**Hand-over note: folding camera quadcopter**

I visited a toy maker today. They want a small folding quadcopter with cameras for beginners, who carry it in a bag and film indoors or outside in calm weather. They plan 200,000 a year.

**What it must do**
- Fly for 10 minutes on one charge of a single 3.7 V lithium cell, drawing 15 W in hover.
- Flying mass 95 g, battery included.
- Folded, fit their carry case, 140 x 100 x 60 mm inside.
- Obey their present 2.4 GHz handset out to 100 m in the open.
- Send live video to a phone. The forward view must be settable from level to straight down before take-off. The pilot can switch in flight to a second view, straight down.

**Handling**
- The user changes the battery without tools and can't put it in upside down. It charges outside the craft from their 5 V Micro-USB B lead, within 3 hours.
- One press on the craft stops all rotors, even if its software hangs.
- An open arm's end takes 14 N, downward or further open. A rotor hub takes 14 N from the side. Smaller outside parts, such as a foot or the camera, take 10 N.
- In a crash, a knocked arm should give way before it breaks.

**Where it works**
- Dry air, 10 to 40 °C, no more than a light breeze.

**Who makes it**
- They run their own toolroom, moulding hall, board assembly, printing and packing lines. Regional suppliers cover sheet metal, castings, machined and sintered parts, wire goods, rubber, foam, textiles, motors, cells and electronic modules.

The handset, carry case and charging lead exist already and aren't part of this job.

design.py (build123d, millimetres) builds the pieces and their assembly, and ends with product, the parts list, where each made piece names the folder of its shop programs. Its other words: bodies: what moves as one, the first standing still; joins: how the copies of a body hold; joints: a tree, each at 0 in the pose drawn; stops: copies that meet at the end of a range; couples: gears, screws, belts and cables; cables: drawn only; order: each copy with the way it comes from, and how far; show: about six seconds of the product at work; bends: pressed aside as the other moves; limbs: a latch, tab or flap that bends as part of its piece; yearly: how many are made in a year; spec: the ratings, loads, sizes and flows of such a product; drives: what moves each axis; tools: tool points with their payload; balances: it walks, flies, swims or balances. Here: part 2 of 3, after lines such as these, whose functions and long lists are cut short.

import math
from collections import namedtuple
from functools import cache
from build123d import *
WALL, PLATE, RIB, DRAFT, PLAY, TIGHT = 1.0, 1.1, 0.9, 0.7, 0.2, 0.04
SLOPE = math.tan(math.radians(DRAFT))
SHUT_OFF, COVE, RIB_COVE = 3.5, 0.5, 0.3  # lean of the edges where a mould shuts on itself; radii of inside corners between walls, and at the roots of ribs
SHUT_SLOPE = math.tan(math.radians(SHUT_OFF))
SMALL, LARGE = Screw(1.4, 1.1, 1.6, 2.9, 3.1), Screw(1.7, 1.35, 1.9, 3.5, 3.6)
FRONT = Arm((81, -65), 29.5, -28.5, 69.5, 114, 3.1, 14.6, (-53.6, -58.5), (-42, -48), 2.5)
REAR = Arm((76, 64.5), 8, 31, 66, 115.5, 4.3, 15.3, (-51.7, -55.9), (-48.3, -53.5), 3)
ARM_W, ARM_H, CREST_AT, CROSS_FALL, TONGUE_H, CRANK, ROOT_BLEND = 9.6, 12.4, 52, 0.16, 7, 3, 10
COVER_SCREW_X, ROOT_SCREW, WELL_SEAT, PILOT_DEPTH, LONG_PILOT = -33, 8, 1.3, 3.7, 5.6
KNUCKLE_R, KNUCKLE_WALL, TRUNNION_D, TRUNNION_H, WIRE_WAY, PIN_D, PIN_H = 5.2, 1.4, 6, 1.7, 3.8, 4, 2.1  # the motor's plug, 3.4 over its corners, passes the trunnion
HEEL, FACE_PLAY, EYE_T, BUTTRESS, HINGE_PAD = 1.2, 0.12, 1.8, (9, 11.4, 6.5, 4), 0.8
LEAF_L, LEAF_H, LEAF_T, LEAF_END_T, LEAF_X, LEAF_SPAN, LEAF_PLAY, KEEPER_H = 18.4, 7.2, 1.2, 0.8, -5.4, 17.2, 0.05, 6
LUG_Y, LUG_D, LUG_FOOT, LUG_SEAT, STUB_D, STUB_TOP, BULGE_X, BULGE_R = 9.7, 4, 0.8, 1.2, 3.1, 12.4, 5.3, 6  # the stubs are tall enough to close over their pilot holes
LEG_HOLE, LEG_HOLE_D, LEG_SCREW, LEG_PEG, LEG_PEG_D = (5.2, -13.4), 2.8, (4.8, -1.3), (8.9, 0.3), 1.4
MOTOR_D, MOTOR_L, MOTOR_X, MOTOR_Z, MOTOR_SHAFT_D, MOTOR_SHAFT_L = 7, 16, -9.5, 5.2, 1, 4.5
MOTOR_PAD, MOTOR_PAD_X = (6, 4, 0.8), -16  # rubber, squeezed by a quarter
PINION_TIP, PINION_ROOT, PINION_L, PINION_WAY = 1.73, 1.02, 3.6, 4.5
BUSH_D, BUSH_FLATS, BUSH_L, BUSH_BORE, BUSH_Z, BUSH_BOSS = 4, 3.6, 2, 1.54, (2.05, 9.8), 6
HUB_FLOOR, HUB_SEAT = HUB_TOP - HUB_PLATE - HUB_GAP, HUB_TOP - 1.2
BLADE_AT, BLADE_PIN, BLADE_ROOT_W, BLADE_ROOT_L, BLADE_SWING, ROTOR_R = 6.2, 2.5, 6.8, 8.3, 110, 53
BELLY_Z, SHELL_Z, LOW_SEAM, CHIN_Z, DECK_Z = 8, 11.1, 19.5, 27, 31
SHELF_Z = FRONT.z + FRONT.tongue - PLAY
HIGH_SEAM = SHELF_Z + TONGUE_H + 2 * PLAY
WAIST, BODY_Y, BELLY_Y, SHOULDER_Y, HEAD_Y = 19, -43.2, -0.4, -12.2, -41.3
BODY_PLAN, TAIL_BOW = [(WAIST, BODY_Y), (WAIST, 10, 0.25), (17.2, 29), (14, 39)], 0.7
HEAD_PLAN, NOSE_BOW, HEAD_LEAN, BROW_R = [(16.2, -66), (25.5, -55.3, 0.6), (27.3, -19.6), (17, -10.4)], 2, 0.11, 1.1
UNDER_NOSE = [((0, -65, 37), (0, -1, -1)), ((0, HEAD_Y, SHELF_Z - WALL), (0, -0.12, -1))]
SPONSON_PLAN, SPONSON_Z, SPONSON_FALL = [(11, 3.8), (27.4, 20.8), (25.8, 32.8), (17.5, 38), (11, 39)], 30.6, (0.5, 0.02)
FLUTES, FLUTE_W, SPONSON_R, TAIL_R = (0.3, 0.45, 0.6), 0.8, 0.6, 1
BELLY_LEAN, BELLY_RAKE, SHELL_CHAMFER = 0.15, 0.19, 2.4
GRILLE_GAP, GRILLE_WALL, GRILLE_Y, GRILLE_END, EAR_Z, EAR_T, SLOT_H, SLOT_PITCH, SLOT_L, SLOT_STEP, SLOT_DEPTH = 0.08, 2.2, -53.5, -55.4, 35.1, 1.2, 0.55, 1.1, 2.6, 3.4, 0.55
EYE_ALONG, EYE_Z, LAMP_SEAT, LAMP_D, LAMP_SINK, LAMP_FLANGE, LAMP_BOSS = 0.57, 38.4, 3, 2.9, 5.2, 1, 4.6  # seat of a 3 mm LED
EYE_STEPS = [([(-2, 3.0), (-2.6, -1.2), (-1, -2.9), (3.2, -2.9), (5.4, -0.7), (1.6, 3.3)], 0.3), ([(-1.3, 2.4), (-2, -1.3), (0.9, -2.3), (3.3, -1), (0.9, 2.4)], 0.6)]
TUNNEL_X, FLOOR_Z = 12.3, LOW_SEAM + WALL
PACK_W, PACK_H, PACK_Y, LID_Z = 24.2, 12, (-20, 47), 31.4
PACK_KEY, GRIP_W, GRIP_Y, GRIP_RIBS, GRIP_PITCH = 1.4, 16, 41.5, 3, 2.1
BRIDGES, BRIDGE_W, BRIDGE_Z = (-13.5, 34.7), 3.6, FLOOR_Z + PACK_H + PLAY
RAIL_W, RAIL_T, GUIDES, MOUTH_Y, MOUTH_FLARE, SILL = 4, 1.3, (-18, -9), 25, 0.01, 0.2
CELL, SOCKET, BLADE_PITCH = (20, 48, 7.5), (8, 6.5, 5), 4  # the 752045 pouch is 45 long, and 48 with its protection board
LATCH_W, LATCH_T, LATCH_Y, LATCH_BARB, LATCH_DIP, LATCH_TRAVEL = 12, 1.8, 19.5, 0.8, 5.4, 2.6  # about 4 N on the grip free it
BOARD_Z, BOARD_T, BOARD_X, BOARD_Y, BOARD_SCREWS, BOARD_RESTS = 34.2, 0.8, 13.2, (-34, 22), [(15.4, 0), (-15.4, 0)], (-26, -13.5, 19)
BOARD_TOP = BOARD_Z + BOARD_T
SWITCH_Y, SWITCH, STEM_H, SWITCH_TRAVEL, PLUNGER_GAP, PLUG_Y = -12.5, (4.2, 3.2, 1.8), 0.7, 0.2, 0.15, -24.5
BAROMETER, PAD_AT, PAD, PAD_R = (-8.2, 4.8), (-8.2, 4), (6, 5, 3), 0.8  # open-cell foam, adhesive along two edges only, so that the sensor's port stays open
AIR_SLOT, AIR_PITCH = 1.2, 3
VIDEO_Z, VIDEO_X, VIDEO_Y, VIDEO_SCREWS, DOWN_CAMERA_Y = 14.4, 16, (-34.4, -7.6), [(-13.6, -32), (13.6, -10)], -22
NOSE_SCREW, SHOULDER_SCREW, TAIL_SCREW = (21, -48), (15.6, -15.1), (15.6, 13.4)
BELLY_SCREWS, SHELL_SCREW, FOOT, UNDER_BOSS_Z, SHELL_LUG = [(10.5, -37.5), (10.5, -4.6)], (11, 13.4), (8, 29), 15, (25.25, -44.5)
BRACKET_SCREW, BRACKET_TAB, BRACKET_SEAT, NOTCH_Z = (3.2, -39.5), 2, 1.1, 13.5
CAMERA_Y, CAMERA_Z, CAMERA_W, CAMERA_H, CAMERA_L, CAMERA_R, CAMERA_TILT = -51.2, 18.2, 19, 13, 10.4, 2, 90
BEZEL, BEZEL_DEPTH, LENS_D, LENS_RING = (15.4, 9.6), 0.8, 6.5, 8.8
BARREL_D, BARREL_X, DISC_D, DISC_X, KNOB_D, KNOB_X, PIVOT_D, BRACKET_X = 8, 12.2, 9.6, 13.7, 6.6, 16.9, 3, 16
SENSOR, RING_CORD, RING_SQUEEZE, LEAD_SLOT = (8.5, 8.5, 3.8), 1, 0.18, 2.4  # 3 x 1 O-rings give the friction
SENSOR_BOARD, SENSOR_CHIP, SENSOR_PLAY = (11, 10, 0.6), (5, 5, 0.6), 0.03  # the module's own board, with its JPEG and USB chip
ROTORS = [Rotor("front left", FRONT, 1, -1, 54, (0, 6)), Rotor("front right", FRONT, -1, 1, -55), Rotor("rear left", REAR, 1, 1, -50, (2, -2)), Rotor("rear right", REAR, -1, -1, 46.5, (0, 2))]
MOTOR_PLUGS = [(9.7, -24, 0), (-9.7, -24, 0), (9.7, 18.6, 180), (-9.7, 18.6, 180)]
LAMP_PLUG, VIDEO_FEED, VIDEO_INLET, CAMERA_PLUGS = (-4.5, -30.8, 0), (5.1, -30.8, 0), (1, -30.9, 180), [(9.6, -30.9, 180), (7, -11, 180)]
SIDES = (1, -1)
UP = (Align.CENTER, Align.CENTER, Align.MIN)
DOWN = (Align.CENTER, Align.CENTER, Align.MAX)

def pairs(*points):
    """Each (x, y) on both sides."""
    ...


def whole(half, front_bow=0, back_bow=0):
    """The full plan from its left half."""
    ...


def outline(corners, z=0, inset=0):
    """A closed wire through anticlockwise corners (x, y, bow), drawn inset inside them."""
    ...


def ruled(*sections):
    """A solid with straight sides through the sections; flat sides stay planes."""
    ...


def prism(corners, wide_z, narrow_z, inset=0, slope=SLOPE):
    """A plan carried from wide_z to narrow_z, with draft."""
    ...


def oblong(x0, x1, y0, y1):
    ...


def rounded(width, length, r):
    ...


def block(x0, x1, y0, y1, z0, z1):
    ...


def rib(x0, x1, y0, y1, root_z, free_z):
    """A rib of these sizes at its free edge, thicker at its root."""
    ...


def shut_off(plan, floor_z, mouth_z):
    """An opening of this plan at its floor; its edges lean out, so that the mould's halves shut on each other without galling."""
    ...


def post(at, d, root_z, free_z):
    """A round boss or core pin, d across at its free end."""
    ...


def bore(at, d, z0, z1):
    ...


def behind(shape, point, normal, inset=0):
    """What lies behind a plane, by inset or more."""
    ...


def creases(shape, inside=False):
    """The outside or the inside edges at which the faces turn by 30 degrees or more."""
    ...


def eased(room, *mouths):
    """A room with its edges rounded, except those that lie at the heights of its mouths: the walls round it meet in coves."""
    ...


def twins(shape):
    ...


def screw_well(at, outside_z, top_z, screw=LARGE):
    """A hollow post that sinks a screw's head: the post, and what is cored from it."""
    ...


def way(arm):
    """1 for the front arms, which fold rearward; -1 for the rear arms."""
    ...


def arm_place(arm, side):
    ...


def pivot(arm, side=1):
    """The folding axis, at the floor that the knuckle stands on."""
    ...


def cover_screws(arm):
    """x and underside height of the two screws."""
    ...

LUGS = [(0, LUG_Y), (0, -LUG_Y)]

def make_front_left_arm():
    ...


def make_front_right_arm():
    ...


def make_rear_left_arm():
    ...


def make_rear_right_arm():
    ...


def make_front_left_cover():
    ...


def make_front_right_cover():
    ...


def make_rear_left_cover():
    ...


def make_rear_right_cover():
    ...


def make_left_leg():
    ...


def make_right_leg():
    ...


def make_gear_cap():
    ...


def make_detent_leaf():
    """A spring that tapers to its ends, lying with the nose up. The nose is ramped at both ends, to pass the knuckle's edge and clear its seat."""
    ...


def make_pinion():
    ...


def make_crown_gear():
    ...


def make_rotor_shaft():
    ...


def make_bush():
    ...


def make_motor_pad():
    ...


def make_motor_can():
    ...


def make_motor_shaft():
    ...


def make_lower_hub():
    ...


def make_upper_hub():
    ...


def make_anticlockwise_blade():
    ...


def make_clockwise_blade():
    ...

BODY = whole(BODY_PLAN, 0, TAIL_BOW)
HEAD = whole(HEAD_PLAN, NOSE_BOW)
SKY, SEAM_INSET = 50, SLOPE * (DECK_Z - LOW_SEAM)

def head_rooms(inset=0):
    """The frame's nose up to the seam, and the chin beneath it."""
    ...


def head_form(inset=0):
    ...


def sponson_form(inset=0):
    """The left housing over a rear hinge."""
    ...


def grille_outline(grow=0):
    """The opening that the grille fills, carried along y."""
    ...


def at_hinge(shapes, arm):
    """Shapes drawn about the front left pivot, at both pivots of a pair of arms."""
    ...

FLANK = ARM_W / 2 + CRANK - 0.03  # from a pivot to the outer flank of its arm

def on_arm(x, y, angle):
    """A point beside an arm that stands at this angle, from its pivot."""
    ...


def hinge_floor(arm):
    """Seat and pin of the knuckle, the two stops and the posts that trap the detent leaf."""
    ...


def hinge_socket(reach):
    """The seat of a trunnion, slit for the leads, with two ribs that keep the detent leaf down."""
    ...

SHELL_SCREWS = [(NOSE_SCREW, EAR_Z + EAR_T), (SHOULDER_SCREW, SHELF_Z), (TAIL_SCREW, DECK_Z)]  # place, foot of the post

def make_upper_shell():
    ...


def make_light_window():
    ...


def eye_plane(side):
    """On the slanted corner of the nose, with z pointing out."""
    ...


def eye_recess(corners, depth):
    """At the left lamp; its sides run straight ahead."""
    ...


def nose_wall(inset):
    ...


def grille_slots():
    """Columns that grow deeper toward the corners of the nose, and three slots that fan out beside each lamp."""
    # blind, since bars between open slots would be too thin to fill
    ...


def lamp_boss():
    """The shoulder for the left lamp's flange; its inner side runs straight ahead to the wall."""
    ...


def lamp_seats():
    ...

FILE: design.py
def grille_moulding():
    with BuildPart() as part:
        add(behind(nose_wall(0), *UNDER_NOSE[0]) & grille_outline())
        add(behind(nose_wall(GRILLE_WALL), *UNDER_NOSE[0], WALL), mode=Mode.SUBTRACT)
        add(block(-30, 30, GRILLE_END, 0, 0, SKY), mode=Mode.SUBTRACT)
        add(Compound(grille_slots()) - nose_wall(SLOT_DEPTH), mode=Mode.SUBTRACT)
        add(twins(behind(lamp_boss() & nose_wall(WALL), *UNDER_NOSE[0], WALL / 2)))
        # ears for the nose screws
        for x, y in pairs(NOSE_SCREW):
            ear = Rot(-90, 0, 0) * prism(oblong(x - 2.4, x + 2.4, -EAR_Z - EAR_T, -EAR_Z), -68, y + 2.4, -0.1, 0.009)
            add(ear & nose_wall(WALL))
            add(bore((x, y), LARGE.clear, 35, 45), mode=Mode.SUBTRACT)
        for corners, depth in EYE_STEPS:
            add(twins(eye_recess(corners, depth)), mode=Mode.SUBTRACT)
    return part.part


def make_nose_grille():
    with BuildPart() as part:
        add(grille_moulding())
        add(lamp_seats(), mode=Mode.SUBTRACT)
    return part.part


def tunnel(grow=0, top=SKY):
    return prism(oblong(-TUNNEL_X, TUNNEL_X, BODY_Y + WALL, 50), top, FLOOR_Z - grow, -SLOPE * (top - FLOOR_Z) - grow)


def side_hollow(inset=WALL):
    """What is cored from beneath the left deck, shelf and hinge housing."""
    room = prism(BODY, LOW_SEAM - 1, SHELF_Z - inset, inset + SLOPE * (DECK_Z - LOW_SEAM - 1)) - block(-30, 30, SHOULDER_Y - inset, 50, DECK_Z - inset, SKY)
    beside = prism(oblong(TUNNEL_X + inset, 40, HEAD_Y + inset, 50), LOW_SEAM - 2, SKY)
    pads = [rib(0, TUNNEL_X + inset + 0.35, y - BRIDGE_W, y + BRIDGE_W, DECK_Z + 2, LOW_SEAM - 2) for y in BRIDGES]
    flank, housing = room & beside, sponson_form(1.3 * inset) & beside
    if inset == WALL:
        flank, housing = eased(flank, LOW_SEAM - 1), eased(housing, LOW_SEAM - 1.3 * inset)
    return flank + housing - pads


def cross_wall_notch():
    return prism(oblong(-24, 24, HEAD_Y - 3, HEAD_Y + 1), SKY, SHELF_Z)


def floor_windows(top):
    """Under the front bridge and the rail; their long sides lean, since the mould shuts on itself there."""
    def bridge(z):
        x, y = TUNNEL_X + 0.16 + SLOPE * (BRIDGE_Z - z), BRIDGE_W / 2 + 0.15 + SHUT_SLOPE * (BRIDGE_Z - z)
        return outline(oblong(-x, x, BRIDGES[0] - y, BRIDGES[0] + y), z)

    def rail(z):
        x = RAIL_W / 2 + 0.15 + SHUT_SLOPE * (BRIDGE_Z - z)
        return outline(oblong(-x, x, BRIDGES[0], MOUTH_Y), z)
    return [ruled(bridge(LOW_SEAM - 0.1), bridge(top)), ruled(rail(LOW_SEAM - 0.1), rail(BRIDGE_Z))]


def tunnel_mouth():
    """Flares toward the tail, with a ramp under the rear bridge. The keys in its lower corners refuse a pack that is upside down."""
    edge, sections = BRIDGES[1] + BRIDGE_W / 2, []
    for y, ramp in ((MOUTH_Y, 0), (edge - 0.8, 0), (edge, 0.4), (70, 0.4)):
        flare = MOUTH_FLARE * (y - MOUTH_Y)
        wall = [(TUNNEL_X + flare + SLOPE * (z - FLOOR_Z), z) for z in (FLOOR_Z + PACK_KEY, BRIDGE_Z + flare + ramp)]
        half = [(TUNNEL_X - PACK_KEY, FLOOR_Z - flare), *wall]
        sections.append(Wire.make_polygon([(x, y, z) for x, z in half] + [(-x, y, z) for x, z in half[::-1]]))
    mouth = ruled(*sections)
    return mouth.fillet(COVE, [e for e in creases(mouth) if e.center().Z < FLOOR_Z + 2 * PACK_KEY and abs((e % 0.5).Y) > 0.5])


def sill(grow=0):
    """Thickens the floor under the tunnel's mouth, and lies in a notch of the lower shell."""
    x = TUNNEL_X - 1 + grow
    return block(-x, x, MOUTH_Y, 55, LOW_SEAM - SILL, LOW_SEAM + 0.5)


def make_frame():
    rear, hull = pivot(REAR), prism(BODY, SHELF_Z, LOW_SEAM, -SLOPE * (SHELF_Z - DECK_Z))
    with BuildPart() as part:
        add(hull - block(-30, 30, SHOULDER_Y - 0.1, 50, DECK_Z, SKY))
        add(prism(HEAD, SHELF_Z, SHELF_Z - WALL, HEAD_LEAN * (HIGH_SEAM - SHELF_Z), HEAD_LEAN) & block(-30, 30, HEAD_Y - 1, SHOULDER_Y - 0.1, 0, SKY))
        fillet([e for e in creases(part.part, inside=True) if e.length > 10 and abs(e.center().X) > TUNNEL_X], COVE)
        add(block(0.3 - WAIST, WAIST - 0.3, BODY_Y - 2 * COVE, BODY_Y + COVE, CHIN_Z, CHIN_Z + COVE))  # the chin's root, coved into the front wall
        fillet(creases(part.part, inside=True).sort_by(Axis.Z)[0], COVE)
        head = head_form().solid()
        add([head.fillet(COVE, [e for e in creases(head, inside=True) if e.length > 10]), *twins(sponson_form())])
        nose, chin = head_rooms(WALL)
        add([eased(nose, HIGH_SEAM + WALL), eased(chin, 37 + WALL), eased(tunnel(), SKY), grille_outline(GRILLE_GAP), *twins(side_hollow())], mode=Mode.SUBTRACT)
        add([cross_wall_notch(), prism(oblong(-TUNNEL_X + 0.2, TUNNEL_X - 0.2, BODY_Y - 1, HEAD_Y), SHELF_Z + 1, CHIN_Z + WALL)], mode=Mode.SUBTRACT)
        a, b = (Vector(*p) for p in SPONSON_PLAN[1:3])
        for along in FLUTES:
            at = a + (b - a) * along
            add(twins(post((at.X + 0.15, at.Y), FLUTE_W, DECK_Z, LOW_SEAM + 0.6)), mode=Mode.SUBTRACT)
        # hinges
        tip, heel = (on_arm(t, -FLANK, FRONT.angle) for t in (9.4, 6.5))  # a wedge that leads the open arm's thrust into the side wall
        back = HEAD_Y - pivot(FRONT).Y - 0.8
        add(at_hinge([*hinge_floor(FRONT), prism([heel, (heel[0], back), (tip[0], back), tip], -0.3, KEEPER_H)], FRONT))
        roof = side_hollow(WALL / 2)
        add([s & (roof if s.center().X > 0 else roof.mirror(Plane.YZ)) for s in at_hinge([hinge_socket(TUNNEL_X - rear.X)], REAR)])
        add(twins(rib(rear.X + TRUNNION_D / 2 + 0.6, 30, rear.Y - 2, rear.Y + 2, DECK_Z, LOW_SEAM) & roof))
        add(twins(block(TUNNEL_X + WALL + 0.2, 15.9, rear.Y - 2.1, rear.Y + 2.1, DECK_Z - 2, DECK_Z + 1)), mode=Mode.SUBTRACT)
        # two bridges and the rail between them keep the battery down; the edges that it meets are ramped
        for y in BRIDGES:
            y0, y1 = y - BRIDGE_W / 2, y + BRIDGE_W / 2
            bridge = block(-TUNNEL_X - WALL, TUNNEL_X + WALL, y0, y1, BRIDGE_Z, BRIDGE_Z + RAIL_T)
            add(behind(bridge, (0, y1 - 0.8, BRIDGE_Z), (0, 1, -2)) if y < MOUTH_Y else bridge)
            add(twins(block(TUNNEL_X + 0.16, TUNNEL_X + WALL + 0.1, y0, y1, DECK_Z - 0.5, BRIDGE_Z + RAIL_T)))
        add(block(-RAIL_W / 2, RAIL_W / 2, *BRIDGES, BRIDGE_Z, BRIDGE_Z + RAIL_T))
        add(twins(hull & block(TUNNEL_X - PACK_KEY - 0.3, TUNNEL_X + 0.5, MOUTH_Y, 50, FLOOR_Z - 0.5, FLOOR_Z + PACK_KEY + 0.3)))
        add(sill() & prism(BODY, LOW_SEAM, LOW_SEAM - 1, SEAM_INSET))
        add([tunnel_mouth(), *floor_windows(BRIDGE_Z)], mode=Mode.SUBTRACT)
        add(block(-7.5, 7.5, BRIDGES[0], MOUTH_Y, LOW_SEAM - 1, FLOOR_Z + 1), mode=Mode.SUBTRACT)  # lightens the floor and airs the pack
        # guides centre the pack's nose before the blades meet
        for y in GUIDES:
            add(twins(rib(PACK_W / 2 + 0.1, TUNNEL_X + WALL / 2, y - 0.8, y + 0.8, FLOOR_Z - 0.5, DECK_Z - 0.2)))
        # ribs that stop the battery and back its connector
        add([*twins(rib(6, 7, PACK_Y[0] - 6, PACK_Y[0] - 0.1, FLOOR_Z - 0.5, LID_Z)), *twins(rib(1.5, 2.5, PLUG_Y - 7, PLUG_Y - 2.1, FLOOR_Z - 0.5, LID_Z))])
        fillet(part.edges(Select.NEW), RIB_COVE)
        # rests and bosses of the flight board
        for y in BOARD_RESTS:
            add(twins(block(TUNNEL_X + 0.2, TUNNEL_X + WALL + 0.15, y - 1.2, y + 1.2, BRIDGE_Z if y in BRIDGES else DECK_Z - 0.3 + (y < SHOULDER_Y), BOARD_Z)))
        for at in BOARD_SCREWS:
            add(post(at, SMALL.boss, DECK_Z - 0.5, BOARD_Z))
            add(bore(at, SMALL.pilot, DECK_Z - 2, BOARD_Z), mode=Mode.SUBTRACT)
        # screws of the upper shell, the covers and the camera bracket
        for at in pairs(NOSE_SCREW):
            well, cores = screw_well(at, CHIN_Z, EAR_Z)
            add(well & head_form(WALL / 2))
            add(cores, mode=Mode.SUBTRACT)
        add([bore(at, LARGE.clear, DECK_Z - 2, SHELF_Z + 1) for at in pairs(SHOULDER_SCREW, TAIL_SCREW)], mode=Mode.SUBTRACT)
        for at in pairs(*BELLY_SCREWS, SHELL_SCREW, FOOT):
            add(post(at, LARGE.boss, LOW_SEAM + 0.5, UNDER_BOSS_Z))
            add(bore(at, LARGE.pilot, 0, LOW_SEAM + 0.05), mode=Mode.SUBTRACT)
        for at in pairs(BRACKET_SCREW):
            add(post(at, SMALL.boss, FLOOR_Z - 0.5, LOW_SEAM + PILOT_DEPTH + WALL))
            add(bore(at, SMALL.pilot, 0, LOW_SEAM + PILOT_DEPTH), mode=Mode.SUBTRACT)
        fillet([e for e in creases(part.part, inside=True) if e.is_closed and SMALL.boss < e.length / math.pi < LARGE.boss + PLAY and e.center().Z < EAR_Z - 2], RIB_COVE)  # roots of the bosses
        # hole that passes the plug of the video board's lead, and the camera's level stop
        add(block(-4.6, 4.6, -36.2, -33.2, LOW_SEAM - 1, FLOOR_Z + 1), mode=Mode.SUBTRACT)
        add(rib(-3, 3, CAMERA_Y - 6, CAMERA_Y - 5, CHIN_Z + 0.5, CAMERA_Z + CAMERA_H / 2 - 0.04))
        fillet(part.edges(Select.NEW), RIB_COVE)
    return part.part


@cache
def lower_rooms(inset=0):
    """The tub, and the housings of the two rear hinges; inside the housings the tub's room runs straight to the tail."""
    plan = whole([BODY_PLAN[0], BODY_PLAN[1][:2], BODY_PLAN[-1]], 0, TAIL_BOW) if inset == WALL else BODY
    top, knee = LOW_SEAM + inset, SHELL_Z + SHELL_CHAMFER + 0.4 * inset
    rows = [(top, SEAM_INSET + inset), (knee, SEAM_INSET + inset + 0.1), (SHELL_Z + inset, SEAM_INSET + 0.4 * inset + SHELL_CHAMFER)]
    tub = ruled(*(outline(plan, z, step) for z, step in rows))
    return [behind(tub, (0, BELLY_Y + PLAY / 2, LOW_SEAM), (0, -1, -0.02), inset * PLATE / WALL), *twins(prism(SPONSON_PLAN, top, SHELL_Z + inset, inset))]


@cache
def lower_form(inset=0):
    tub, *housings = lower_rooms(inset)
    return tub + housings


def locating_ribs(form, places):
    """Ribs on the side walls that stand past the seam, inside the frame's rim."""
    x = WAIST - WALL - 2 * SEAM_INSET
    ribs = [(rib(x - 1.2, WAIST, y - 0.6, y + 0.6, BELLY_Z, LOW_SEAM) & form) + block(x - 1.2, x, y - 0.6, y + 0.6, LOW_SEAM, LOW_SEAM + 1.2) for y in places]
    return [twin for one in ribs for twin in twins(one)]


def arm_slot():
    """The opening that the left rear arm swings in."""
    place, y = arm_place(REAR, 1), ARM_W / 2
    folded = Pos(pivot(REAR)) * Rot(0, 0, -REAR.fold) * Pos(-pivot(REAR)) * place
    corners = [(p * Pos(x, v)).position for p, x, v in [(folded, -REAR.length, -y), (folded, -45, -y), (place, -30, -30), (place, -45, y + PLAY), (place, -REAR.length, y + PLAY)]]
    return shut_off([(c.X, c.Y) for c in corners], SHELL_Z + WALL, LOW_SEAM + 1)


def gate_relief():
    """A notch in the hidden front wall, clear of the vestige of the belly cover's gate."""
    return shut_off(oblong(-3, 3, BELLY_Y - 1, BELLY_Y + 2), LOW_SEAM - 2, LOW_SEAM + 1)


def make_lower_shell():
    with BuildPart() as part:
        add(lower_form())
        add([eased(room, LOW_SEAM + WALL) for room in lower_rooms(WALL)], mode=Mode.SUBTRACT)
        seat = block(LEAF_X - LEAF_T, LEAF_X - LEAF_T + LEAF_END_T + 0.15, -LEAF_L / 2 - LEAF_PLAY, 0, 0, 2 * COVE)  # flat through the tail wall's cove, for the leaf's end
        add(at_hinge([seat], REAR), mode=Mode.SUBTRACT)
        backing = prism(oblong(LEAF_X + 0.1, 0, -12, -6), -0.3, KEEPER_H)  # ties the open stop to the tail wall
        add([s & lower_form(WALL / 2) for s in at_hinge([backing], REAR)])
        add([*twins(arm_slot()), sill(PLAY / 2), gate_relief()], mode=Mode.SUBTRACT)
        add([s & lower_form(WALL / 2) if s.bounding_box().max.Y > pivot(REAR).Y + LEAF_L / 2 else s for s in at_hinge(hinge_floor(REAR), REAR)])
        # a pad under each pin, which runs in to the foot
        pad = [(FOOT[0] + 2, FOOT[1] - 3), (16, 19), (25.6, 21.5), (24.4, 31.9), (16.5, 36), (FOOT[0] + 2, FOOT[1] + 3)]
        add(twins(prism(pad, SHELL_Z + 0.1, SHELL_Z - HINGE_PAD, slope=0.5)))
        add(locating_ribs(lower_form(WALL / 2), [4]))
        # ways for a driver to the upper shell's screws, and screw wells; the rear two run on down as feet
        add([bore(at, LARGE.head, SHELL_Z - 1, SHELL_Z + WALL + 0.1) for at in pairs(TAIL_SCREW)], mode=Mode.SUBTRACT)
        for at in pairs(SHELL_SCREW):
            well, cores = screw_well(at, SHELL_Z, UNDER_BOSS_Z)
            add(well)
            add(cores, mode=Mode.SUBTRACT)
        for at in pairs(FOOT):
            well, cores = screw_well(at, SHELL_Z, UNDER_BOSS_Z)
            add([well, post(at, LARGE.head + 2 * RIB + 0.4, SHELL_Z + 0.5, 0)])
            add([post(at, LARGE.head, -1, UNDER_BOSS_Z - WALL), cores[1]], mode=Mode.SUBTRACT)
    return part.part


@cache
def belly_form(inset=0):
    sections = []
    for z in (LOW_SEAM + inset, BELLY_Z + inset):
        drop = LOW_SEAM - z
        x = WAIST - SEAM_INSET - BELLY_LEAN * drop
        sections.append(outline(oblong(-x, x, BODY_Y + SEAM_INSET + BELLY_RAKE * drop, BELLY_Y - PLAY / 2 - 0.02 * drop), z, inset))
    return ruled(*sections)


def bracket_notch():
    return shut_off(oblong(-5.9, 5.9, -55, -39), NOTCH_Z, LOW_SEAM + 1)


def make_belly_cover():
    with BuildPart() as part:
        add(belly_form())
        fillet(part.edges().filter_by(lambda e: e.center().Z < LOW_SEAM - 1), 0.6)
        add(eased(belly_form(WALL), LOW_SEAM + WALL), mode=Mode.SUBTRACT)
        add(bracket_notch(), mode=Mode.SUBTRACT)
        add(locating_ribs(belly_form(WALL / 2), [-5.5, -36.5]))
        for x, y in pairs(BELLY_SCREWS[1]):
            add(rib(x - 2, x + 2, y, BELLY_Y, BELLY_Z, UNDER_BOSS_Z) & belly_form(WALL / 2))
        for at in pairs(*BELLY_SCREWS):
            well, cores = screw_well(at, BELLY_Z, UNDER_BOSS_Z)
            add(well)
            add(cores, mode=Mode.SUBTRACT)
        for at in VIDEO_SCREWS:
            add(post(at, SMALL.boss, BELLY_Z + 0.5, VIDEO_Z))
            add(bore(at, SMALL.pilot, BELLY_Z + WALL + 0.4, VIDEO_Z), mode=Mode.SUBTRACT)
            add(post((-at[0], at[1]), 2, BELLY_Z + 0.5, VIDEO_Z))
        with BuildSketch(Plane.XY.offset(BELLY_Z + WALL)):
            with Locations((0, DOWN_CAMERA_Y)):
                Rectangle(SENSOR[0] + PLAY + 2 * RIB, SENSOR[1] + PLAY + 2 * RIB)
                Rectangle(SENSOR[0] + PLAY, SENSOR[1] + PLAY, mode=Mode.SUBTRACT)
        extrude(amount=1.5)
        add(bore((0, DOWN_CAMERA_Y), LENS_D + PLAY, 0, BELLY_Z + 2), mode=Mode.SUBTRACT)
        with BuildSketch(Plane.XY.offset(BELLY_Z)):  # vents under the video board
            with Locations((0, DOWN_CAMERA_Y)), GridLocations(20, AIR_PITCH, 2, 5):
                SlotOverall(7, AIR_SLOT)
        extrude(amount=WALL, mode=Mode.SUBTRACT)
    return part.part


# ---------------------------------------------------------------- camera
def camera_form(depth, inset=0):
    """From the seam at z = 0 up to depth."""
    return prism(rounded(CAMERA_W, CAMERA_H, CAMERA_R), -inset, depth - inset, inset)


def along_x(profile):
    """A round form about the tilt axis from (x, radius)."""
    return Solid.revolve(Face(Wire.make_polygon([(x, 0, -r) for x, r in profile])), 360, Axis.X)


def barrels():
    x = CAMERA_W / 2 - WALL / 2
    return twins(along_x([(x, 0), (BARREL_X, 0), (BARREL_X - 0.1, BARREL_D / 2), (x, BARREL_D / 2)]) & block(0, 20, -10, 10, 0, 10))


def pivot_bore():
    """Runs on the bracket's pins, and squeezes an O-ring at each end."""
    r, seat, x = (PIVOT_D + PLAY) / 2, PIVOT_D / 2 + RING_CORD - RING_SQUEEZE, BARREL_X - 1.25 * RING_CORD
    return along_x([(-20, 0), (20, 0), (20, seat), (x, seat), (x, r), (-x, r), (-x, seat), (-20, seat)])


def make_friction_ring():
    with BuildPart() as part:
        Torus((PIVOT_D + RING_CORD) / 2, RING_CORD / 2)
    return part.part


CAMERA_PEGS, CAMERA_PEG_D = [(7.3, 4.2), (-7.3, -4.2)], 1.1


def lead_notch():
    """Where the lead leaves when the camera looks down."""
    return prism(oblong(-LEAD_SLOT / 2, LEAD_SLOT / 2, -CAMERA_H, 2 - CAMERA_H / 2), -1, 2.8)


def make_camera_front():
    """Drawn with the lens looking up."""
    floor = CAMERA_L - BEZEL_DEPTH
    with BuildPart() as part:
        add(camera_form(CAMERA_L))
        fillet(part.faces().sort_by(Axis.Z)[-1].edges(), 0.5)
        add(camera_form(floor, PLATE), mode=Mode.SUBTRACT)
        add(barrels())
        add([pivot_bore(), lead_notch()], mode=Mode.SUBTRACT)
        with BuildSketch(Plane.XY.offset(floor)):
            RectangleRounded(*BEZEL, 1.2)
        extrude(amount=BEZEL_DEPTH, mode=Mode.SUBTRACT)
        with Locations((0, 0, floor)):
            Cone(LENS_RING / 2 + 0.1, LENS_RING / 2 - 0.1, 0.4, align=UP)
        add(bore((0, 0), LENS_D + 0.1, 0, CAMERA_L), mode=Mode.SUBTRACT)
        # four ribs square the sensor to the horizon
        for x, y in pairs((3.3, 1), (3.3, -1)):
            face, top = y * (SENSOR[1] / 2 + SENSOR_PLAY), floor - PLATE - 2.2
            add(behind(block(x - RIB / 2, x + RIB / 2, face, y * (CAMERA_H - PLATE) / 2, floor - WALL / 2, top), (x, face, top + 0.4), (0, -y, -1)))
        for at in CAMERA_PEGS:
            add(post(at, 3, floor - WALL / 2, 0))
            add(bore(at, CAMERA_PEG_D + 0.06, -1, 2), mode=Mode.SUBTRACT)
    return part.part


def camera_back_form(inset=0):
    return camera_form(CAMERA_H, inset) & Solid.make_cylinder(CAMERA_H / 2 - 0.05 - inset, 40, Plane((-20, 0, 0), z_dir=(1, 0, 0)))


def lead_slot():
    return shut_off(oblong(-LEAD_SLOT / 2, LEAD_SLOT / 2, -1, 8), 0, 8)


def make_camera_back():
    """Round, so that it clears the bracket at every tilt."""
    with BuildPart() as part:
        add(camera_back_form())
        add(camera_back_form(WALL), mode=Mode.SUBTRACT)
        add(barrels())
        add(pivot_bore(), mode=Mode.SUBTRACT)
        add(lead_slot(), mode=Mode.SUBTRACT)
        for x, y in CAMERA_PEGS:
            add(post((x, -y), 3, CAMERA_H / 2, 0) & camera_back_form(WALL / 2))
            add(bore((x, -y), CAMERA_PEG_D, -1.6, 0))
    return part.part


BRACKET_FACE = CAMERA_H / 2 + 0.05


def make_camera_bracket():
    """Drawn about the tilt axis."""
    back, shelf, top = BODY_Y - CAMERA_Y - 0.05, LOW_SEAM - CAMERA_Z, CHIN_Z - CAMERA_Z - 0.1
    x0 = BARREL_X + 0.1
    side = along_x([(CAMERA_W / 2 - WALL, 0), (KNOB_X, 0), (KNOB_X - 0.1, KNOB_D / 2 - 0.3), (KNOB_X - 0.4, KNOB_D / 2), (DISC_X, KNOB_D / 2), (DISC_X - 0.1, DISC_D / 2),
                    (x0 + 0.1, DISC_D / 2), (x0, PIVOT_D / 2), (CAMERA_W / 2 - WALL + 0.35, PIVOT_D / 2), (CAMERA_W / 2 - WALL + 0.05, PIVOT_D / 2 - 0.3)])
    plate, tongue = oblong(-BRACKET_X, BRACKET_X, BRACKET_FACE, back), oblong(-6.5, 6.5, BRACKET_FACE, back)
    cheek = oblong(x0 + 0.15, DISC_X - 0.15, 3.6, back - 0.3)
    with BuildPart() as part:
        add([behind(prism(plate, 0, top), (0, back - COVE, top), (0, 1, 1)), prism(plate, 0, -2), prism(tongue, 0, -6)])
        add(twins(side + prism(cheek, 0, 4.4) + prism(cheek, 0, -2)))
        # tab for two screws, and the notch for the lead
        x, y = BRACKET_SCREW
        add(block(-x - 2.6, x + 2.6, back - 0.5, y - CAMERA_Y + 2.6, shelf - BRACKET_TAB, shelf))
        with Locations(*(Pos(u, v - CAMERA_Y, shelf - BRACKET_TAB) * Rot(180, 0, 0) for u, v in pairs(BRACKET_SCREW))):
            CounterBoreHole(SMALL.clear / 2, SMALL.head / 2, BRACKET_TAB - BRACKET_SEAT, BRACKET_TAB)
        add(prism(oblong(-1.3, 1.3, 0, 20), -7, -0.8), mode=Mode.SUBTRACT)
    return part.part


def make_camera_module():
    with BuildPart() as part:
        Box(*SENSOR, align=DOWN)
        with Locations((0, 0, -SENSOR[2])):
            Box(*SENSOR_BOARD, align=DOWN)
            with Locations((0, 0, -SENSOR_BOARD[2])):
                Box(*SENSOR_CHIP, align=DOWN)
        Cylinder(LENS_D / 2, 1, align=UP)
        with Locations((0, 0, 1)):
            Cone(LENS_D / 2 - 1.2, LENS_D / 2 - 0.5, 0.3, align=DOWN, mode=Mode.SUBTRACT)
    return part.part


# ---------------------------------------------------------------- battery pack
PACK = whole([(PACK_W / 2 - 1, PACK_Y[0]), (PACK_W / 2, PACK_Y[0] + 2), (PACK_W / 2, GRIP_Y), (GRIP_W / 2, PACK_Y[1])])
SOCKET_Z = LID_Z - SOCKET[2]
CHARGER_X, CHARGER_Y, CHARGER_Z, SOCKET_LEGS_Y, CELL_PADS_Y, THERMISTOR_PAD_Y = 10.6, (-18.4, -7.8), SOCKET_Z - BOARD_T, -15.5, -10.5, -9
USB_Y, USB_W, USB_H = sum(CHARGER_Y) / 2, 8.4, 3.1  # opening for a Micro-USB B receptacle
CELL_Y, LATCH_SLIT = CHARGER_Y[1] + 1.5, 1


def tray_notches():
    """For the socket, the charging port and the latch."""
    return [shut_off(oblong(-SOCKET[0] / 2 - 0.03, SOCKET[0] / 2 + 0.03, PACK_Y[0] - 1, PACK_Y[0] + 2), SOCKET_Z, LID_Z + 1),
            shut_off(oblong(CHARGER_X, PACK_W, USB_Y - USB_W / 2, USB_Y + USB_W / 2), SOCKET_Z - 0.4, LID_Z + 1),
            shut_off(oblong(-LATCH_W / 2 - LATCH_SLIT, LATCH_W / 2 + LATCH_SLIT, PACK_Y[1] - 2, PACK_Y[1] + 1), LID_Z - LATCH_TRAVEL, LID_Z + 1)]


def pack_form(inset=0):
    """Bevelled round its foot: the bevel leads it in, and passes the tunnel's keys."""
    lean, knee = inset + SLOPE * (LID_Z - FLOOR_Z - PACK_KEY), 0.4 * inset
    return ruled(outline(PACK, LID_Z, inset), outline(PACK, FLOOR_Z + PACK_KEY + knee, lean), outline(PACK, FLOOR_Z + inset, lean + PACK_KEY + knee - inset))


def grip_ribs(last_y, root_z, free_z):
    """For thumb and finger, where the pack stands out of the tail."""
    x = LATCH_W / 2 - 0.5
    return [prism(oblong(-x, x, y - 1.4, y), root_z, free_z, slope=0.15) for y in (last_y - k * GRIP_PITCH for k in range(GRIP_RIBS))]


def charger_vents(z):
    with BuildSketch(Plane.XY.offset(z)) as slots:
        with Locations((0, USB_Y)), GridLocations(15.2, AIR_PITCH, 2, 3):
            SlotOverall(3.6, AIR_SLOT)
    return slots.sketch

def make_battery_tray():
    with BuildPart() as part:
        add(pack_form())
        add(eased(pack_form(WALL), LID_Z), mode=Mode.SUBTRACT)
        add(rib(-6, 6, CELL_Y + CELL[1] + 0.4, CELL_Y + CELL[1] + 0.4 + RIB, FLOOR_Z + 0.5, FLOOR_Z + 6))
        add(twins(rib(4.4, 4.4 + PLATE, PACK_Y[0] + 0.5, CELL_Y - 0.5, FLOOR_Z + 0.5, CHARGER_Z) & pack_form(WALL / 2)))
        add(twins(rib(4, PACK_W / 2, CHARGER_Y[1] + 0.15, CELL_Y - 0.2, FLOOR_Z + 0.5, SOCKET_Z + 1.5) & pack_form(WALL / 2)))
        fillet([e for e in creases(part.part, inside=True) if e.center().Z < CHARGER_Z - 0.1], RIB_COVE)
        # takes the push of the charging plug from the board's far edge
        add(rib(-PACK_W / 2, -CHARGER_X - 0.1, USB_Y - 0.6, USB_Y + 0.6, FLOOR_Z + 0.5, SOCKET_Z) & pack_form(WALL / 2))
        add(grip_ribs(PACK_Y[1] - PACK_KEY - 0.2, FLOOR_Z + 0.1, FLOOR_Z - 0.6))
        add(tray_notches(), mode=Mode.SUBTRACT)
        extrude(charger_vents(FLOOR_Z), amount=WALL, mode=Mode.SUBTRACT)
    return part.part


def make_battery_lid():
    top, catch, x = LID_Z + PLATE, BRIDGES[1] - BRIDGE_W / 2 - 0.15, PACK_W / 2 - WALL - 0.08
    with BuildPart() as part:
        add(behind(prism(PACK, LID_Z, top, slope=0.05), (0, PACK_Y[0] + 1.2, top), (0, -1, 2)))
        with Locations(*[(side * (LATCH_W + LATCH_SLIT) / 2, LATCH_Y, LID_Z) for side in SIDES]):
            Box(LATCH_SLIT, 40, 5, align=(Align.CENTER, Align.MIN, Align.CENTER), mode=Mode.SUBTRACT)
        # the latch: a tongue that is thicker up to its barbs, a rib across its root, and a barb on each side of the rail
        with BuildSketch(Plane.YZ):
            Polygon((LATCH_Y, LID_Z), (LATCH_Y, top - LATCH_T), (catch, top - LATCH_T), (GRIP_Y - 1.5, LID_Z), align=None)
        extrude(amount=LATCH_W / 2, both=True)
        add(block(-x, x, LATCH_Y - 1.6, LATCH_Y, LID_Z - 1, LID_Z))
        with BuildSketch(*(Plane.YZ.offset(side * (RAIL_W + LATCH_W) / 4) for side in SIDES)):
            Polygon((catch - 2.6, top), (catch, top), (catch, top + LATCH_BARB), (catch - 0.5, top + LATCH_BARB), align=None)
        extrude(amount=(LATCH_W - RAIL_W) / 4 - 0.5, both=True)
        add(grip_ribs(PACK_Y[1] - 0.2, top - 0.1, top + 1.2))
        add(twins(block(x - PLATE, x, PACK_Y[0] + 3, GRIP_Y - 2, LID_Z - 1, LID_Z)))
        add(block(x - PLATE, PACK_W / 2 - 0.1, USB_Y - USB_W / 2 + 0.1, USB_Y + USB_W / 2 - 0.1, SOCKET_Z + USB_H, LID_Z))
        extrude(charger_vents(LID_Z), amount=PLATE, mode=Mode.SUBTRACT)
    return part.part


def make_cell():
    with BuildPart() as part:
        Box(*CELL, align=(Align.CENTER, Align.MIN, Align.MIN))
        fillet(part.edges().filter_by(Axis.Y), 1.5)
    return part.part


CONTACT, FUNNEL = (0.6, 4, 2.4), 0.6  # the funnels catch a blade that is 0.8 off; the guided pack and the board stray 0.3


def make_battery_socket():
    # its sprung contacts are not drawn
    with BuildPart() as part:
        Box(*SOCKET, align=(Align.CENTER, Align.MIN, Align.CENTER))
        with GridLocations(BLADE_PITCH, 1, 2, 1):
            Box(CONTACT[0] + 0.06, CONTACT[1] + 0.5, CONTACT[2] + 0.3, align=(Align.CENTER, Align.MIN, Align.CENTER), mode=Mode.SUBTRACT)
            with Locations((0, SOCKET_LEGS_Y - PACK_Y[0], -SOCKET[2] / 2)):
                Cylinder(0.6, BOARD_T + 0.6, align=DOWN)
        for x in (-BLADE_PITCH / 2, BLADE_PITCH / 2):
            mouth = oblong(x - CONTACT[0] / 2 - 0.03, x + CONTACT[0] / 2 + 0.03, -CONTACT[2] / 2 - 0.15, CONTACT[2] / 2 + 0.15)
            add(Rot(-90, 0, 0) * prism(mouth, 0, FUNNEL, -FUNNEL, 1), mode=Mode.SUBTRACT)
    return part.part


def make_battery_plug():
    """Hangs under the flight board by its two legs; z = 0 is the board's underside."""
    face, middle = PACK_Y[0] - 0.1 - PLUG_Y, SOCKET_Z + SOCKET[2] / 2 - BOARD_Z
    with BuildPart() as part:
        add(block(-SOCKET[0] / 2, SOCKET[0] / 2, -2, face, SOCKET_Z - BOARD_Z, 0))
        with GridLocations(BLADE_PITCH, 1, 2, 1):
            Cylinder(0.6, BOARD_T + 0.6, align=UP)
            with Locations((0, face, middle)):
                Box(*CONTACT, align=(Align.CENTER, Align.MIN, Align.CENTER))
        chamfer(part.edges().group_by(Axis.Y)[-1], 0.2)
    return part.part


# ---------------------------------------------------------------- boards and small bought parts
EAR_R, LEG_HOLE_DRILL = 2.2, 1.4


def make_flight_board():
    with BuildPart() as part:
        with BuildSketch():
            with Locations((0, sum(BOARD_Y) / 2)):
                Rectangle(2 * BOARD_X, BOARD_Y[1] - BOARD_Y[0])
            Rectangle(2 * (BOARD_SCREWS[0][0] + EAR_R), 3 * EAR_R)
            with Locations(*BOARD_SCREWS):
                Circle(SMALL.clear / 2, mode=Mode.SUBTRACT)
            with Locations(*pairs((BLADE_PITCH / 2, PLUG_Y))):
                Circle(LEG_HOLE_DRILL / 2, mode=Mode.SUBTRACT)
        extrude(amount=BOARD_T)
    return part.part


def make_video_board():
    with BuildPart() as part:
        with BuildSketch():
            with Locations((0, sum(VIDEO_Y) / 2)):
                RectangleRounded(2 * VIDEO_X, VIDEO_Y[1] - VIDEO_Y[0], 1)
            with Locations(*VIDEO_SCREWS):
                Circle(SMALL.clear / 2, mode=Mode.SUBTRACT)
        extrude(amount=BOARD_T)
    return part.part


def make_charger_board():
    with BuildPart() as part:
        with BuildSketch():
            with Locations((0, sum(CHARGER_Y) / 2)):
                RectangleRounded(2 * CHARGER_X, CHARGER_Y[1] - CHARGER_Y[0], 0.5)
            with Locations(*pairs((BLADE_PITCH / 2, SOCKET_LEGS_Y))):
                Circle(LEG_HOLE_DRILL / 2, mode=Mode.SUBTRACT)
        extrude(amount=BOARD_T)
    return part.part


def make_barometer_pad():
    with BuildPart() as part:
        with BuildSketch():
            RectangleRounded(*PAD[:2], PAD_R)
        extrude(amount=PAD[2])
    return part.part


def make_switch_body():
    with BuildPart() as part:
        Box(*SWITCH, align=UP)
        with Locations((0, 0, SWITCH[2])):
            Cylinder(1.05, 1.05, align=DOWN, mode=Mode.SUBTRACT)
    return part.part


def make_switch_stem():
    with BuildPart() as part:
        with Locations((0, 0, SWITCH[2] + STEM_H)):
            Cylinder(1, STEM_H + 1.05 - SWITCH_TRAVEL, align=DOWN)
    return part.part


CONNECTOR_L, CONNECTOR_H, CONNECTOR_PITCH = 4.5, 1.6, 1.2


def connector(ways):
    """Molex Pico-EZmate; the leads leave toward -y."""
    # the keyed plug and its soldered socket are drawn as one
    width = 1.8 + CONNECTOR_PITCH * ways
    with BuildPart() as part:
        Box(width, CONNECTOR_L, CONNECTOR_H - 0.3, align=UP)
        with Locations((0, -0.3, 0)):
            Box(width - 1.2, CONNECTOR_L - 0.6, CONNECTOR_H, align=UP)
    return part.part


def make_two_way_connector():
    return connector(2)


def make_four_way_connector():
    return connector(4)


def make_five_way_connector():
    return connector(5)


def make_lamp():
    with BuildPart() as part:
        Cylinder(1.9, LAMP_FLANGE, align=UP)
        Cylinder(LAMP_D / 2, LAMP_SINK - LAMP_D / 2, align=UP)
        with Locations((0, 0, LAMP_SINK - LAMP_D / 2)):
            Sphere(LAMP_D / 2)
        with GridLocations(2.5, 1, 2, 1):
            Box(0.5, 0.5, 4, align=DOWN)
    return part.part


def screw(size, length):
    """Pan head, cross recess, thread-forming."""
    r, head, high = size.d / 2, 0.95 * size.d, 0.83 * size.d
    with BuildPart() as part:
        with BuildSketch(Plane.XZ):
            Polygon((0, -length), (0.15, -length), (r, 0.8 * size.d - length), (r, 0), (head, 0), (head, 0.58 * high), (0.7 * head, high), (0, high), align=None)
        revolve(axis=Axis.Z)
        with Locations((0, 0, high)):
            for turn in (0, 90):
                Box(size.d, 0.3, 0.55 * high, rotation=(0, 0, turn), align=DOWN, mode=Mode.SUBTRACT)
    return part.part


def make_short_screw():
    return screw(SMALL, 4)


def make_cap_screw():
    return screw(SMALL, 10)


def make_shell_screw():
    return screw(LARGE, 5)


def make_long_screw():
    return screw(LARGE, 6)


# ---------------------------------------------------------------- places
POD = [arm_place(r.arm, r.side) for r in ROTORS]
HUB = [Location(pod.position, (0, 0, r.angle)) for pod, r in zip(POD, ROTORS)]
BLADES = [[hub * Rot(0, 0, turn) * Pos(BLADE_AT, 0, HUB_FLOOR) * Rot(0, 0, swing) for turn, swing in zip((0, 180), r.swing)] for hub, r in zip(HUB, ROTORS)]
MOTOR = [pod * Location(Plane((MOTOR_X, 0, MOTOR_Z), x_dir=(0, 0, 1), z_dir=(1, 0, 0))) for pod in POD]
LEAF = [Location(Plane(pivot(r.arm, r.side) + Vector(r.side * LEAF_X, 0, LEAF_H / 2), x_dir=(0, 0, 1), z_dir=(r.side, 0, 0))) for r in ROTORS]
LAMP = [Location(eye_plane(side)) * Pos(0, 0, -LAMP_SINK) for side in SIDES]
CAMERA = Pos(0, CAMERA_Y, CAMERA_Z)
SENSOR_Y = BEZEL_DEPTH + PLATE - CAMERA_L
FLIP = Rot(180, 0, 0)
HERE = Location()


def on_board(plug, z):
    return Location((*plug[:2], z + BOARD_T), (0, 0, plug[2]))


if __name__ == "__main__":
    short_screw, cap_screw, shell_screw, long_screw = make_short_screw(), make_cap_screw(), make_shell_screw(), make_long_screw()
    gear_cap, leaf, pinion, crown_gear, shaft, bush = make_gear_cap(), make_detent_leaf(), make_pinion(), make_crown_gear(), make_rotor_shaft(), make_bush()
    motor_can, motor_shaft, lower_hub, upper_hub = make_motor_can(), make_motor_shaft(), make_lower_hub(), make_upper_hub()
    clockwise, anticlockwise, module, lamp = make_clockwise_blade(), make_anticlockwise_blade(), make_camera_module(), make_lamp()
    two_way, four_way, five_way, motor_pad = make_two_way_connector(), make_four_way_connector(), make_five_way_connector(), make_motor_pad()
    assembly = Compound(children=[
        HERE * make_frame(),  # Frame-1
        HERE * make_upper_shell(),  # Upper shell-1
        HERE * make_lower_shell(),  # Lower shell-1
        HERE * make_belly_cover(),  # Belly cover-1
        HERE * make_nose_grille(),  # Nose grille-1
        HERE * make_light_window(),  # Light window-1
        *[place * lamp for place in LAMP],  # Nose lamp
        POD[0] * make_front_left_arm(),  # Front left arm-1
        POD[1] * make_front_right_arm(),  # Front right arm-1
        POD[2] * make_rear_left_arm(),  # Rear left arm-1
        POD[3] * make_rear_right_arm(),  # Rear right arm-1
        POD[0] * make_front_left_cover(),  # Front left cover-1
        POD[1] * make_front_right_cover(),  # Front right cover-1
        POD[2] * make_rear_left_cover(),  # Rear left cover-1
        POD[3] * make_rear_right_cover(),  # Rear right cover-1
        POD[0] * make_left_leg(),  # Left leg-1
        POD[1] * make_right_leg(),  # Right leg-1
        *[place * leaf for place in LEAF],  # Detent leaf
        *[pod * gear_cap for pod in POD],  # Gear cap
        *[pod * Pos(MOTOR_PAD_X, 0, PLATE) * motor_pad for pod in POD],  # Motor pad
        *[place * motor_can for r, place in zip(ROTORS, MOTOR) if r.sense < 0],  # Motor can
        *[place * motor_shaft for r, place in zip(ROTORS, MOTOR) if r.sense < 0],  # Motor shaft
        *[place * motor_can for r, place in zip(ROTORS, MOTOR) if r.sense > 0],  # Anticlockwise motor can
        *[place * motor_shaft for r, place in zip(ROTORS, MOTOR) if r.sense > 0],  # Anticlockwise motor shaft
        *[place * Pos(0, 0, MOTOR_SHAFT_L - PINION_L) * pinion for place in MOTOR],  # Pinion
        *[pod * crown_gear for pod in POD],  # Crown gear
        *[pod * shaft for pod in POD],  # Rotor shaft
        *[pod * Pos(0, 0, z) * bush for z in BUSH_Z for pod in POD],  # Bush
        *[hub * lower_hub for hub in HUB],  # Lower hub
        *[hub * upper_hub for hub in HUB],  # Upper hub
        *[place * clockwise for r, two in zip(ROTORS, BLADES) if r.sense < 0 for place in two],  # Clockwise blade
        *[place * anticlockwise for r, two in zip(ROTORS, BLADES) if r.sense > 0 for place in two],  # Anticlockwise blade
        CAMERA * make_camera_bracket(),  # Camera bracket-1
        *[CAMERA * Pos(side * (BARREL_X - RING_CORD / 2), 0, 0) * Rot(0, 90, 0) * make_friction_ring() for side in SIDES],  # Friction ring
        CAMERA * Rot(90, 0, 0) * make_camera_front(),  # Camera front-1
        CAMERA * Rot(-90, 0, 0) * make_camera_back(),  # Camera back-1
        CAMERA * Pos(0, SENSOR_Y, 0) * Rot(90, 0, 0) * module,  # Camera module-1
        Pos(0, DOWN_CAMERA_Y, BELLY_Z + WALL) * FLIP * module,  # Camera module-2
        HERE * make_battery_tray(),  # Battery tray-1
        HERE * make_battery_lid(),  # Battery lid-1
        Pos(0, CELL_Y, FLOOR_Z + WALL) * make_cell(),  # Cell-1
        Pos(0, PACK_Y[0], SOCKET_Z + SOCKET[2] / 2) * make_battery_socket(),  # Battery socket-1
        Pos(0, 0, CHARGER_Z) * make_charger_board(),  # Charger board-1
        Pos(0, PLUG_Y, BOARD_Z) * make_battery_plug(),  # Battery plug-1
        Pos(0, 0, BOARD_Z) * make_flight_board(),  # Flight board-1
        Pos(0, 0, VIDEO_Z) * make_video_board(),  # Video board-1
        Pos(*PAD_AT, BOARD_TOP) * make_barometer_pad(),  # Barometer pad-1
        Pos(0, SWITCH_Y, BOARD_TOP) * make_switch_body(),  # Switch body-1
        Pos(0, SWITCH_Y, BOARD_TOP) * make_switch_stem(),  # Switch stem-1
        *[on_board(plug, BOARD_Z) * two_way for plug in MOTOR_PLUGS],  # Motor connector
        on_board(LAMP_PLUG, BOARD_Z) * four_way,  # Lead connector-1
        *[on_board(plug, VIDEO_Z) * four_way for plug in CAMERA_PLUGS],  # Lead connector
        on_board(VIDEO_FEED, BOARD_Z) * five_way,  # Feed connector-1
        on_board(VIDEO_INLET, VIDEO_Z) * five_way,  # Feed connector-2
        *[pod * Pos(x, y, LUG_SEAT) * FLIP * cap_screw for pod in POD for x, y in LUGS],  # Cap screw
        *[pod * Pos(x, 0, z + WELL_SEAT) * FLIP * short_screw for pod, r in zip(POD, ROTORS) for x, z in cover_screws(r.arm)],  # Short screw
        *[hub * Pos(0, 0, HUB_SEAT) * short_screw for hub in HUB],  # Short screw
        *[Pos(*at, BOARD_TOP) * short_screw for at in BOARD_SCREWS],  # Short screw
        *[Pos(*at, VIDEO_Z + BOARD_T) * short_screw for at in VIDEO_SCREWS],  # Short screw
        *[Pos(*at, LOW_SEAM - BRACKET_SEAT) * FLIP * short_screw for at in pairs(BRACKET_SCREW)],  # Short screw
        *[pod * Pos(LEG_SCREW[0], side * LEG_SCREW[1], WALL) * long_screw for pod, side in zip(POD, SIDES)],  # Long screw
        *[Pos(*at, EAR_Z - WALL) * FLIP * long_screw for at in pairs(NOSE_SCREW)],  # Long screw
        *[Pos(*at, z - WALL) * FLIP * shell_screw for place, z in SHELL_SCREWS[1:] for at in pairs(place)],  # Shell screw
        *[Pos(*at, UNDER_BOSS_Z - WALL) * FLIP * shell_screw for at in pairs(SHELL_SCREW, FOOT, *BELLY_SCREWS)],  # Shell screw
    ])

# ---------------------------------------------------------------- product
GREY, BLACK = "#d4d6db plastic", "#202022 plastic"
ABOVE, BELOW = [0, 0, 1], [0, 0, -1]


def made(name, material="ABS", finish=GREY, **more):
    return {name: {"folder": name.lower().replace(" ", "_"), "material": material, "finish": finish, **more}}


def bought(name, what, finish, material, grams):
    return {name: {"bought": what, "finish": finish, "material": material, "grams": grams}}


def copies(name, *numbers):
    return [f"{name}-{n}" for n in numbers]


def put(names, source=None, travel=20):
    names = [names] if isinstance(names, str) else names
    return {"put": names, "from": list(source), "travel": travel} if source else {"put": names}


def heading(place, x, y, z):
    return (place * Pos(x, y, z)).position - place.position


def spot(body, place, point, direction):
    return [body, (place * Pos(*point)).position, heading(place, *direction).normalized()]


def route(body, *points):
    return [spot(body, HERE, *p) for p in points]


MOTOR_NAME, SWITCH_NAME = "coreless motor 7 x 16 mm 3.7 V 2 A 17000 rpm/V 0.45 ohm, knurled shaft", "tact switch 4.2 x 3.2 x 2.5 mm 1.6 N"
pieces = {}
for piece in ["Frame", "Upper shell", "Lower shell", "Belly cover", "Nose grille", "Gear cap", "Left leg", "Right leg", "Lower hub", "Upper hub", "Battery tray", "Battery lid",
              *(f"{r.name.capitalize()} {what}" for r in ROTORS for what in ("arm", "cover"))]:
    pieces |= made(piece)
for piece in ("Camera bracket", "Camera front", "Camera back"):
    pieces |= made(piece, finish=BLACK)
pieces |= made("Clockwise blade", "PP", BLACK) | made("Anticlockwise blade", "PP", BLACK) | made("Light window", "PC", "#0a1ee6 plastic")
pieces |= made("Detent leaf", "acetal (POM)", "white plastic", flexible=True) | made("Pinion", "PA6", "white plastic") | made("Crown gear", "acetal (POM)", "white plastic")
pieces |= made("Rotor shaft", "stainless steel 420", "stainless steel") | made("Bush", "sintered bronze", "bronze") | made("Barometer pad", "foam", "black foam") | made("Motor pad", "rubber", "black rubber")
pieces |= made("Flight board", "FR4", "green plastic") | made("Video board", "FR4", "green plastic") | made("Charger board", "FR4", "green plastic")
for piece, hand in (("Motor", "clockwise, red plus on pin 1"), ("Anticlockwise motor", "anticlockwise, white plus on pin 1")):
    pieces |= bought(f"{piece} can", f"{MOTOR_NAME}, {hand}", "nickel", "steel", 2.6) | bought(f"{piece} shaft", f"{MOTOR_NAME}, {hand}", "steel", "steel", 0.1)
pieces |= bought("Cell", "lithium polymer cell 752045 3.7 V 700 mAh 20C with protection board and thermistor", "aluminium", "lithium polymer", 14)
pieces |= bought("Battery socket", "two-pole blade battery socket 10 A, board mounted", "black plastic", "PA6", 0.5) | bought("Battery plug", "two-pole blade battery plug 10 A, board mounted", "black plastic", "PA6", 0.7)
pieces |= bought("Camera module", "720p MJPEG USB camera module, 8.5 mm head on an 11 x 10 board, 3.3 V 0.3 W", "black plastic", "PC", 0.6) | bought("Nose lamp", "3 mm white LED 3 V 10 mA, smoked lens", "#3a3c42 plastic", "PC", 0.12)
pieces |= bought("Switch body", SWITCH_NAME, "steel", "PA6", 0.05) | bought("Switch stem", SWITCH_NAME, "black plastic", "PA6", 0.01)
pieces |= bought("Motor connector", "Molex Pico-EZmate 2-way plug and socket 2.5 A", "white plastic", "PA6", 0.05) | bought("Lead connector", "Molex Pico-EZmate 4-way plug and socket 2 A", "white plastic", "PA6", 0.08)
pieces |= bought("Feed connector", "Molex Pico-EZmate 5-way plug and socket 2 A", "white plastic", "PA6", 0.1)
pieces |= {"Short screw": {"bought": "TAPPING 1.4x4"}, "Cap screw": {"bought": "TAPPING 1.4x10"}, "Shell screw": {"bought": "TAPPING 1.7x5"}, "Long screw": {"bought": "TAPPING 1.7x6"},
           "Friction ring": {"bought": "ORING 3x1"}}

bodies = {"body": ["Frame-1"], "camera": ["Camera front-1", "Camera back-1", "Camera module-1"], "battery": ["Battery tray-1", "Battery lid-1", "Cell-1", "Battery socket-1", "Charger board-1"], "switch": ["Switch stem-1"]}
joins = [["Light window-1", "Upper shell-1", "glue"], ["Camera front-1", "Camera back-1", "glue"], ["Camera module-1", "Camera front-1", "glue"], ["Camera module-2", "Belly cover-1", "glue"],
         ["Battery lid-1", "Battery tray-1", "weld"],
         ["Cell-1", "Battery tray-1", "glue"], ["Charger board-1", "Battery tray-1", "glue"],
         ["Battery socket-1", "Charger board-1", "solder"], ["Barometer pad-1", "Flight board-1", "glue"],
         *([name, "Nose grille-1", "glue"] for name in copies("Nose lamp", 1, 2)),
         *([name, "Flight board-1", "solder"] for name in ["Battery plug-1", "Switch body-1", *copies("Motor connector", 1, 2, 3, 4), "Lead connector-1", "Feed connector-1"]),
         *([name, "Video board-1", "solder"] for name in [*copies("Lead connector", 2, 3), "Feed connector-2"])]
joints, stops, couples, drives, bends, cables, arm_groups = [], [], [], [], [], [], []
BLADE_NAMES = [copies("Clockwise blade", 1, 2), copies("Anticlockwise blade", 1, 2), copies("Anticlockwise blade", 3, 4), copies("Clockwise blade", 3, 4)]
MOTOR_KINDS = [("Motor", 1), ("Anticlockwise motor", 1), ("Anticlockwise motor", 2), ("Motor", 2)]
LEAD_D, MOTOR_LEAD_D, LEAD_Z = 0.6, 0.7, BOARD_TOP + 0.9


def stowed(r):
    """The hub across its arm, with both blades laid back along it and a little away from the body."""
    along = (r.arm.angle if r.side > 0 else 180 - r.arm.angle) - STOW_SKEW * r.side * (r.arm is REAR)
    turn = (along + 90 - r.angle + 90) % 180 - 90
    first = 1 if math.sin(math.radians(r.angle + turn - along)) > 0 else -1
    return {f"{r.name} rotor": turn * r.sense, f"{r.name} blade 1": first * STOW_SWING - r.swing[0], f"{r.name} blade 2": -first * STOW_SWING - r.swing[1]}


STOW_SKEW, STOW_SWING = 10, 93
STOWED = {name: value for r in ROTORS for name, value in stowed(r).items()}
REAR_FOLDED = {f"{r.name} fold": r.arm.fold for r in ROTORS[2:]}
FRONT_FOLDED = {f"{r.name} fold": r.arm.fold for r in ROTORS[:2]}


def motor_lead(r, pod, plug, pin):
    """From the motor along the arm, up through the trunnion and in a slack loop to pin 1 (plus) or pin 2 of its plug."""
    arm, hand, s, body = r.arm, r.side * way(r.arm), r.side, f"{r.name} arm"
    x = abs((on_board(plug, BOARD_Z) * Pos((pin - 1.5) * CONNECTOR_PITCH, 0, 0)).position.X)
    apart, z, p = math.copysign(MOTOR_LEAD_D / 2 + 0.03, (abs(plug[0]) - x) * way(arm)), r.arm.tongue + 3.8, pivot(r.arm)
    inward = (-1, 0, 0)
    points = [spot(body, pod, (MOTOR_X - MOTOR_L, hand * apart, MOTOR_Z), inward), spot(body, pod, (COVER_SCREW_X + 1, hand * (2.5 + apart), MOTOR_Z + 0.5), inward),
              spot(body, pod, (ROOT_SCREW + 8 - arm.length, hand * (2.5 + apart), z), inward), spot(body, pod, (2.3 - arm.length, hand * (CRANK + apart), z), inward),
              spot(body, pod, (-arm.length, hand * (CRANK + apart), z + 2.3), ABOVE)]
    y, top = p.Y + apart * way(arm), p.Z + TONGUE_H + 3.1
    path = [((p.X, y, top - 2.2), ABOVE), ((p.X - 2.2, y, top), inward)]
    if arm is FRONT:
        path += [((13.5, y, top), inward), ((x, p.Y - 4, top), (0, -1, 0)), ((x, p.Y - 7.3, (top + LEAD_Z) / 2), BELOW), ((x, p.Y - 4, LEAD_Z), (0, 1, 0)), ((x, plug[1] - CONNECTOR_L / 2, LEAD_Z), (0, 1, 0))]
    else:
        path += [((17, y, top), inward), ((14.7, y, top + 2.3), ABOVE), ((14.7, y, LEAD_Z - 2.3), ABOVE), ((12.4, y, LEAD_Z), inward), ((x, p.Y - 3, LEAD_Z), (0, -1, 0)), ((x, plug[1] + CONNECTOR_L / 2, LEAD_Z), (0, -1, 0))]
    return points + route("body", *(((s * a[0], *a[1:]), (s * d[0], *d[1:])) for a, d in path))
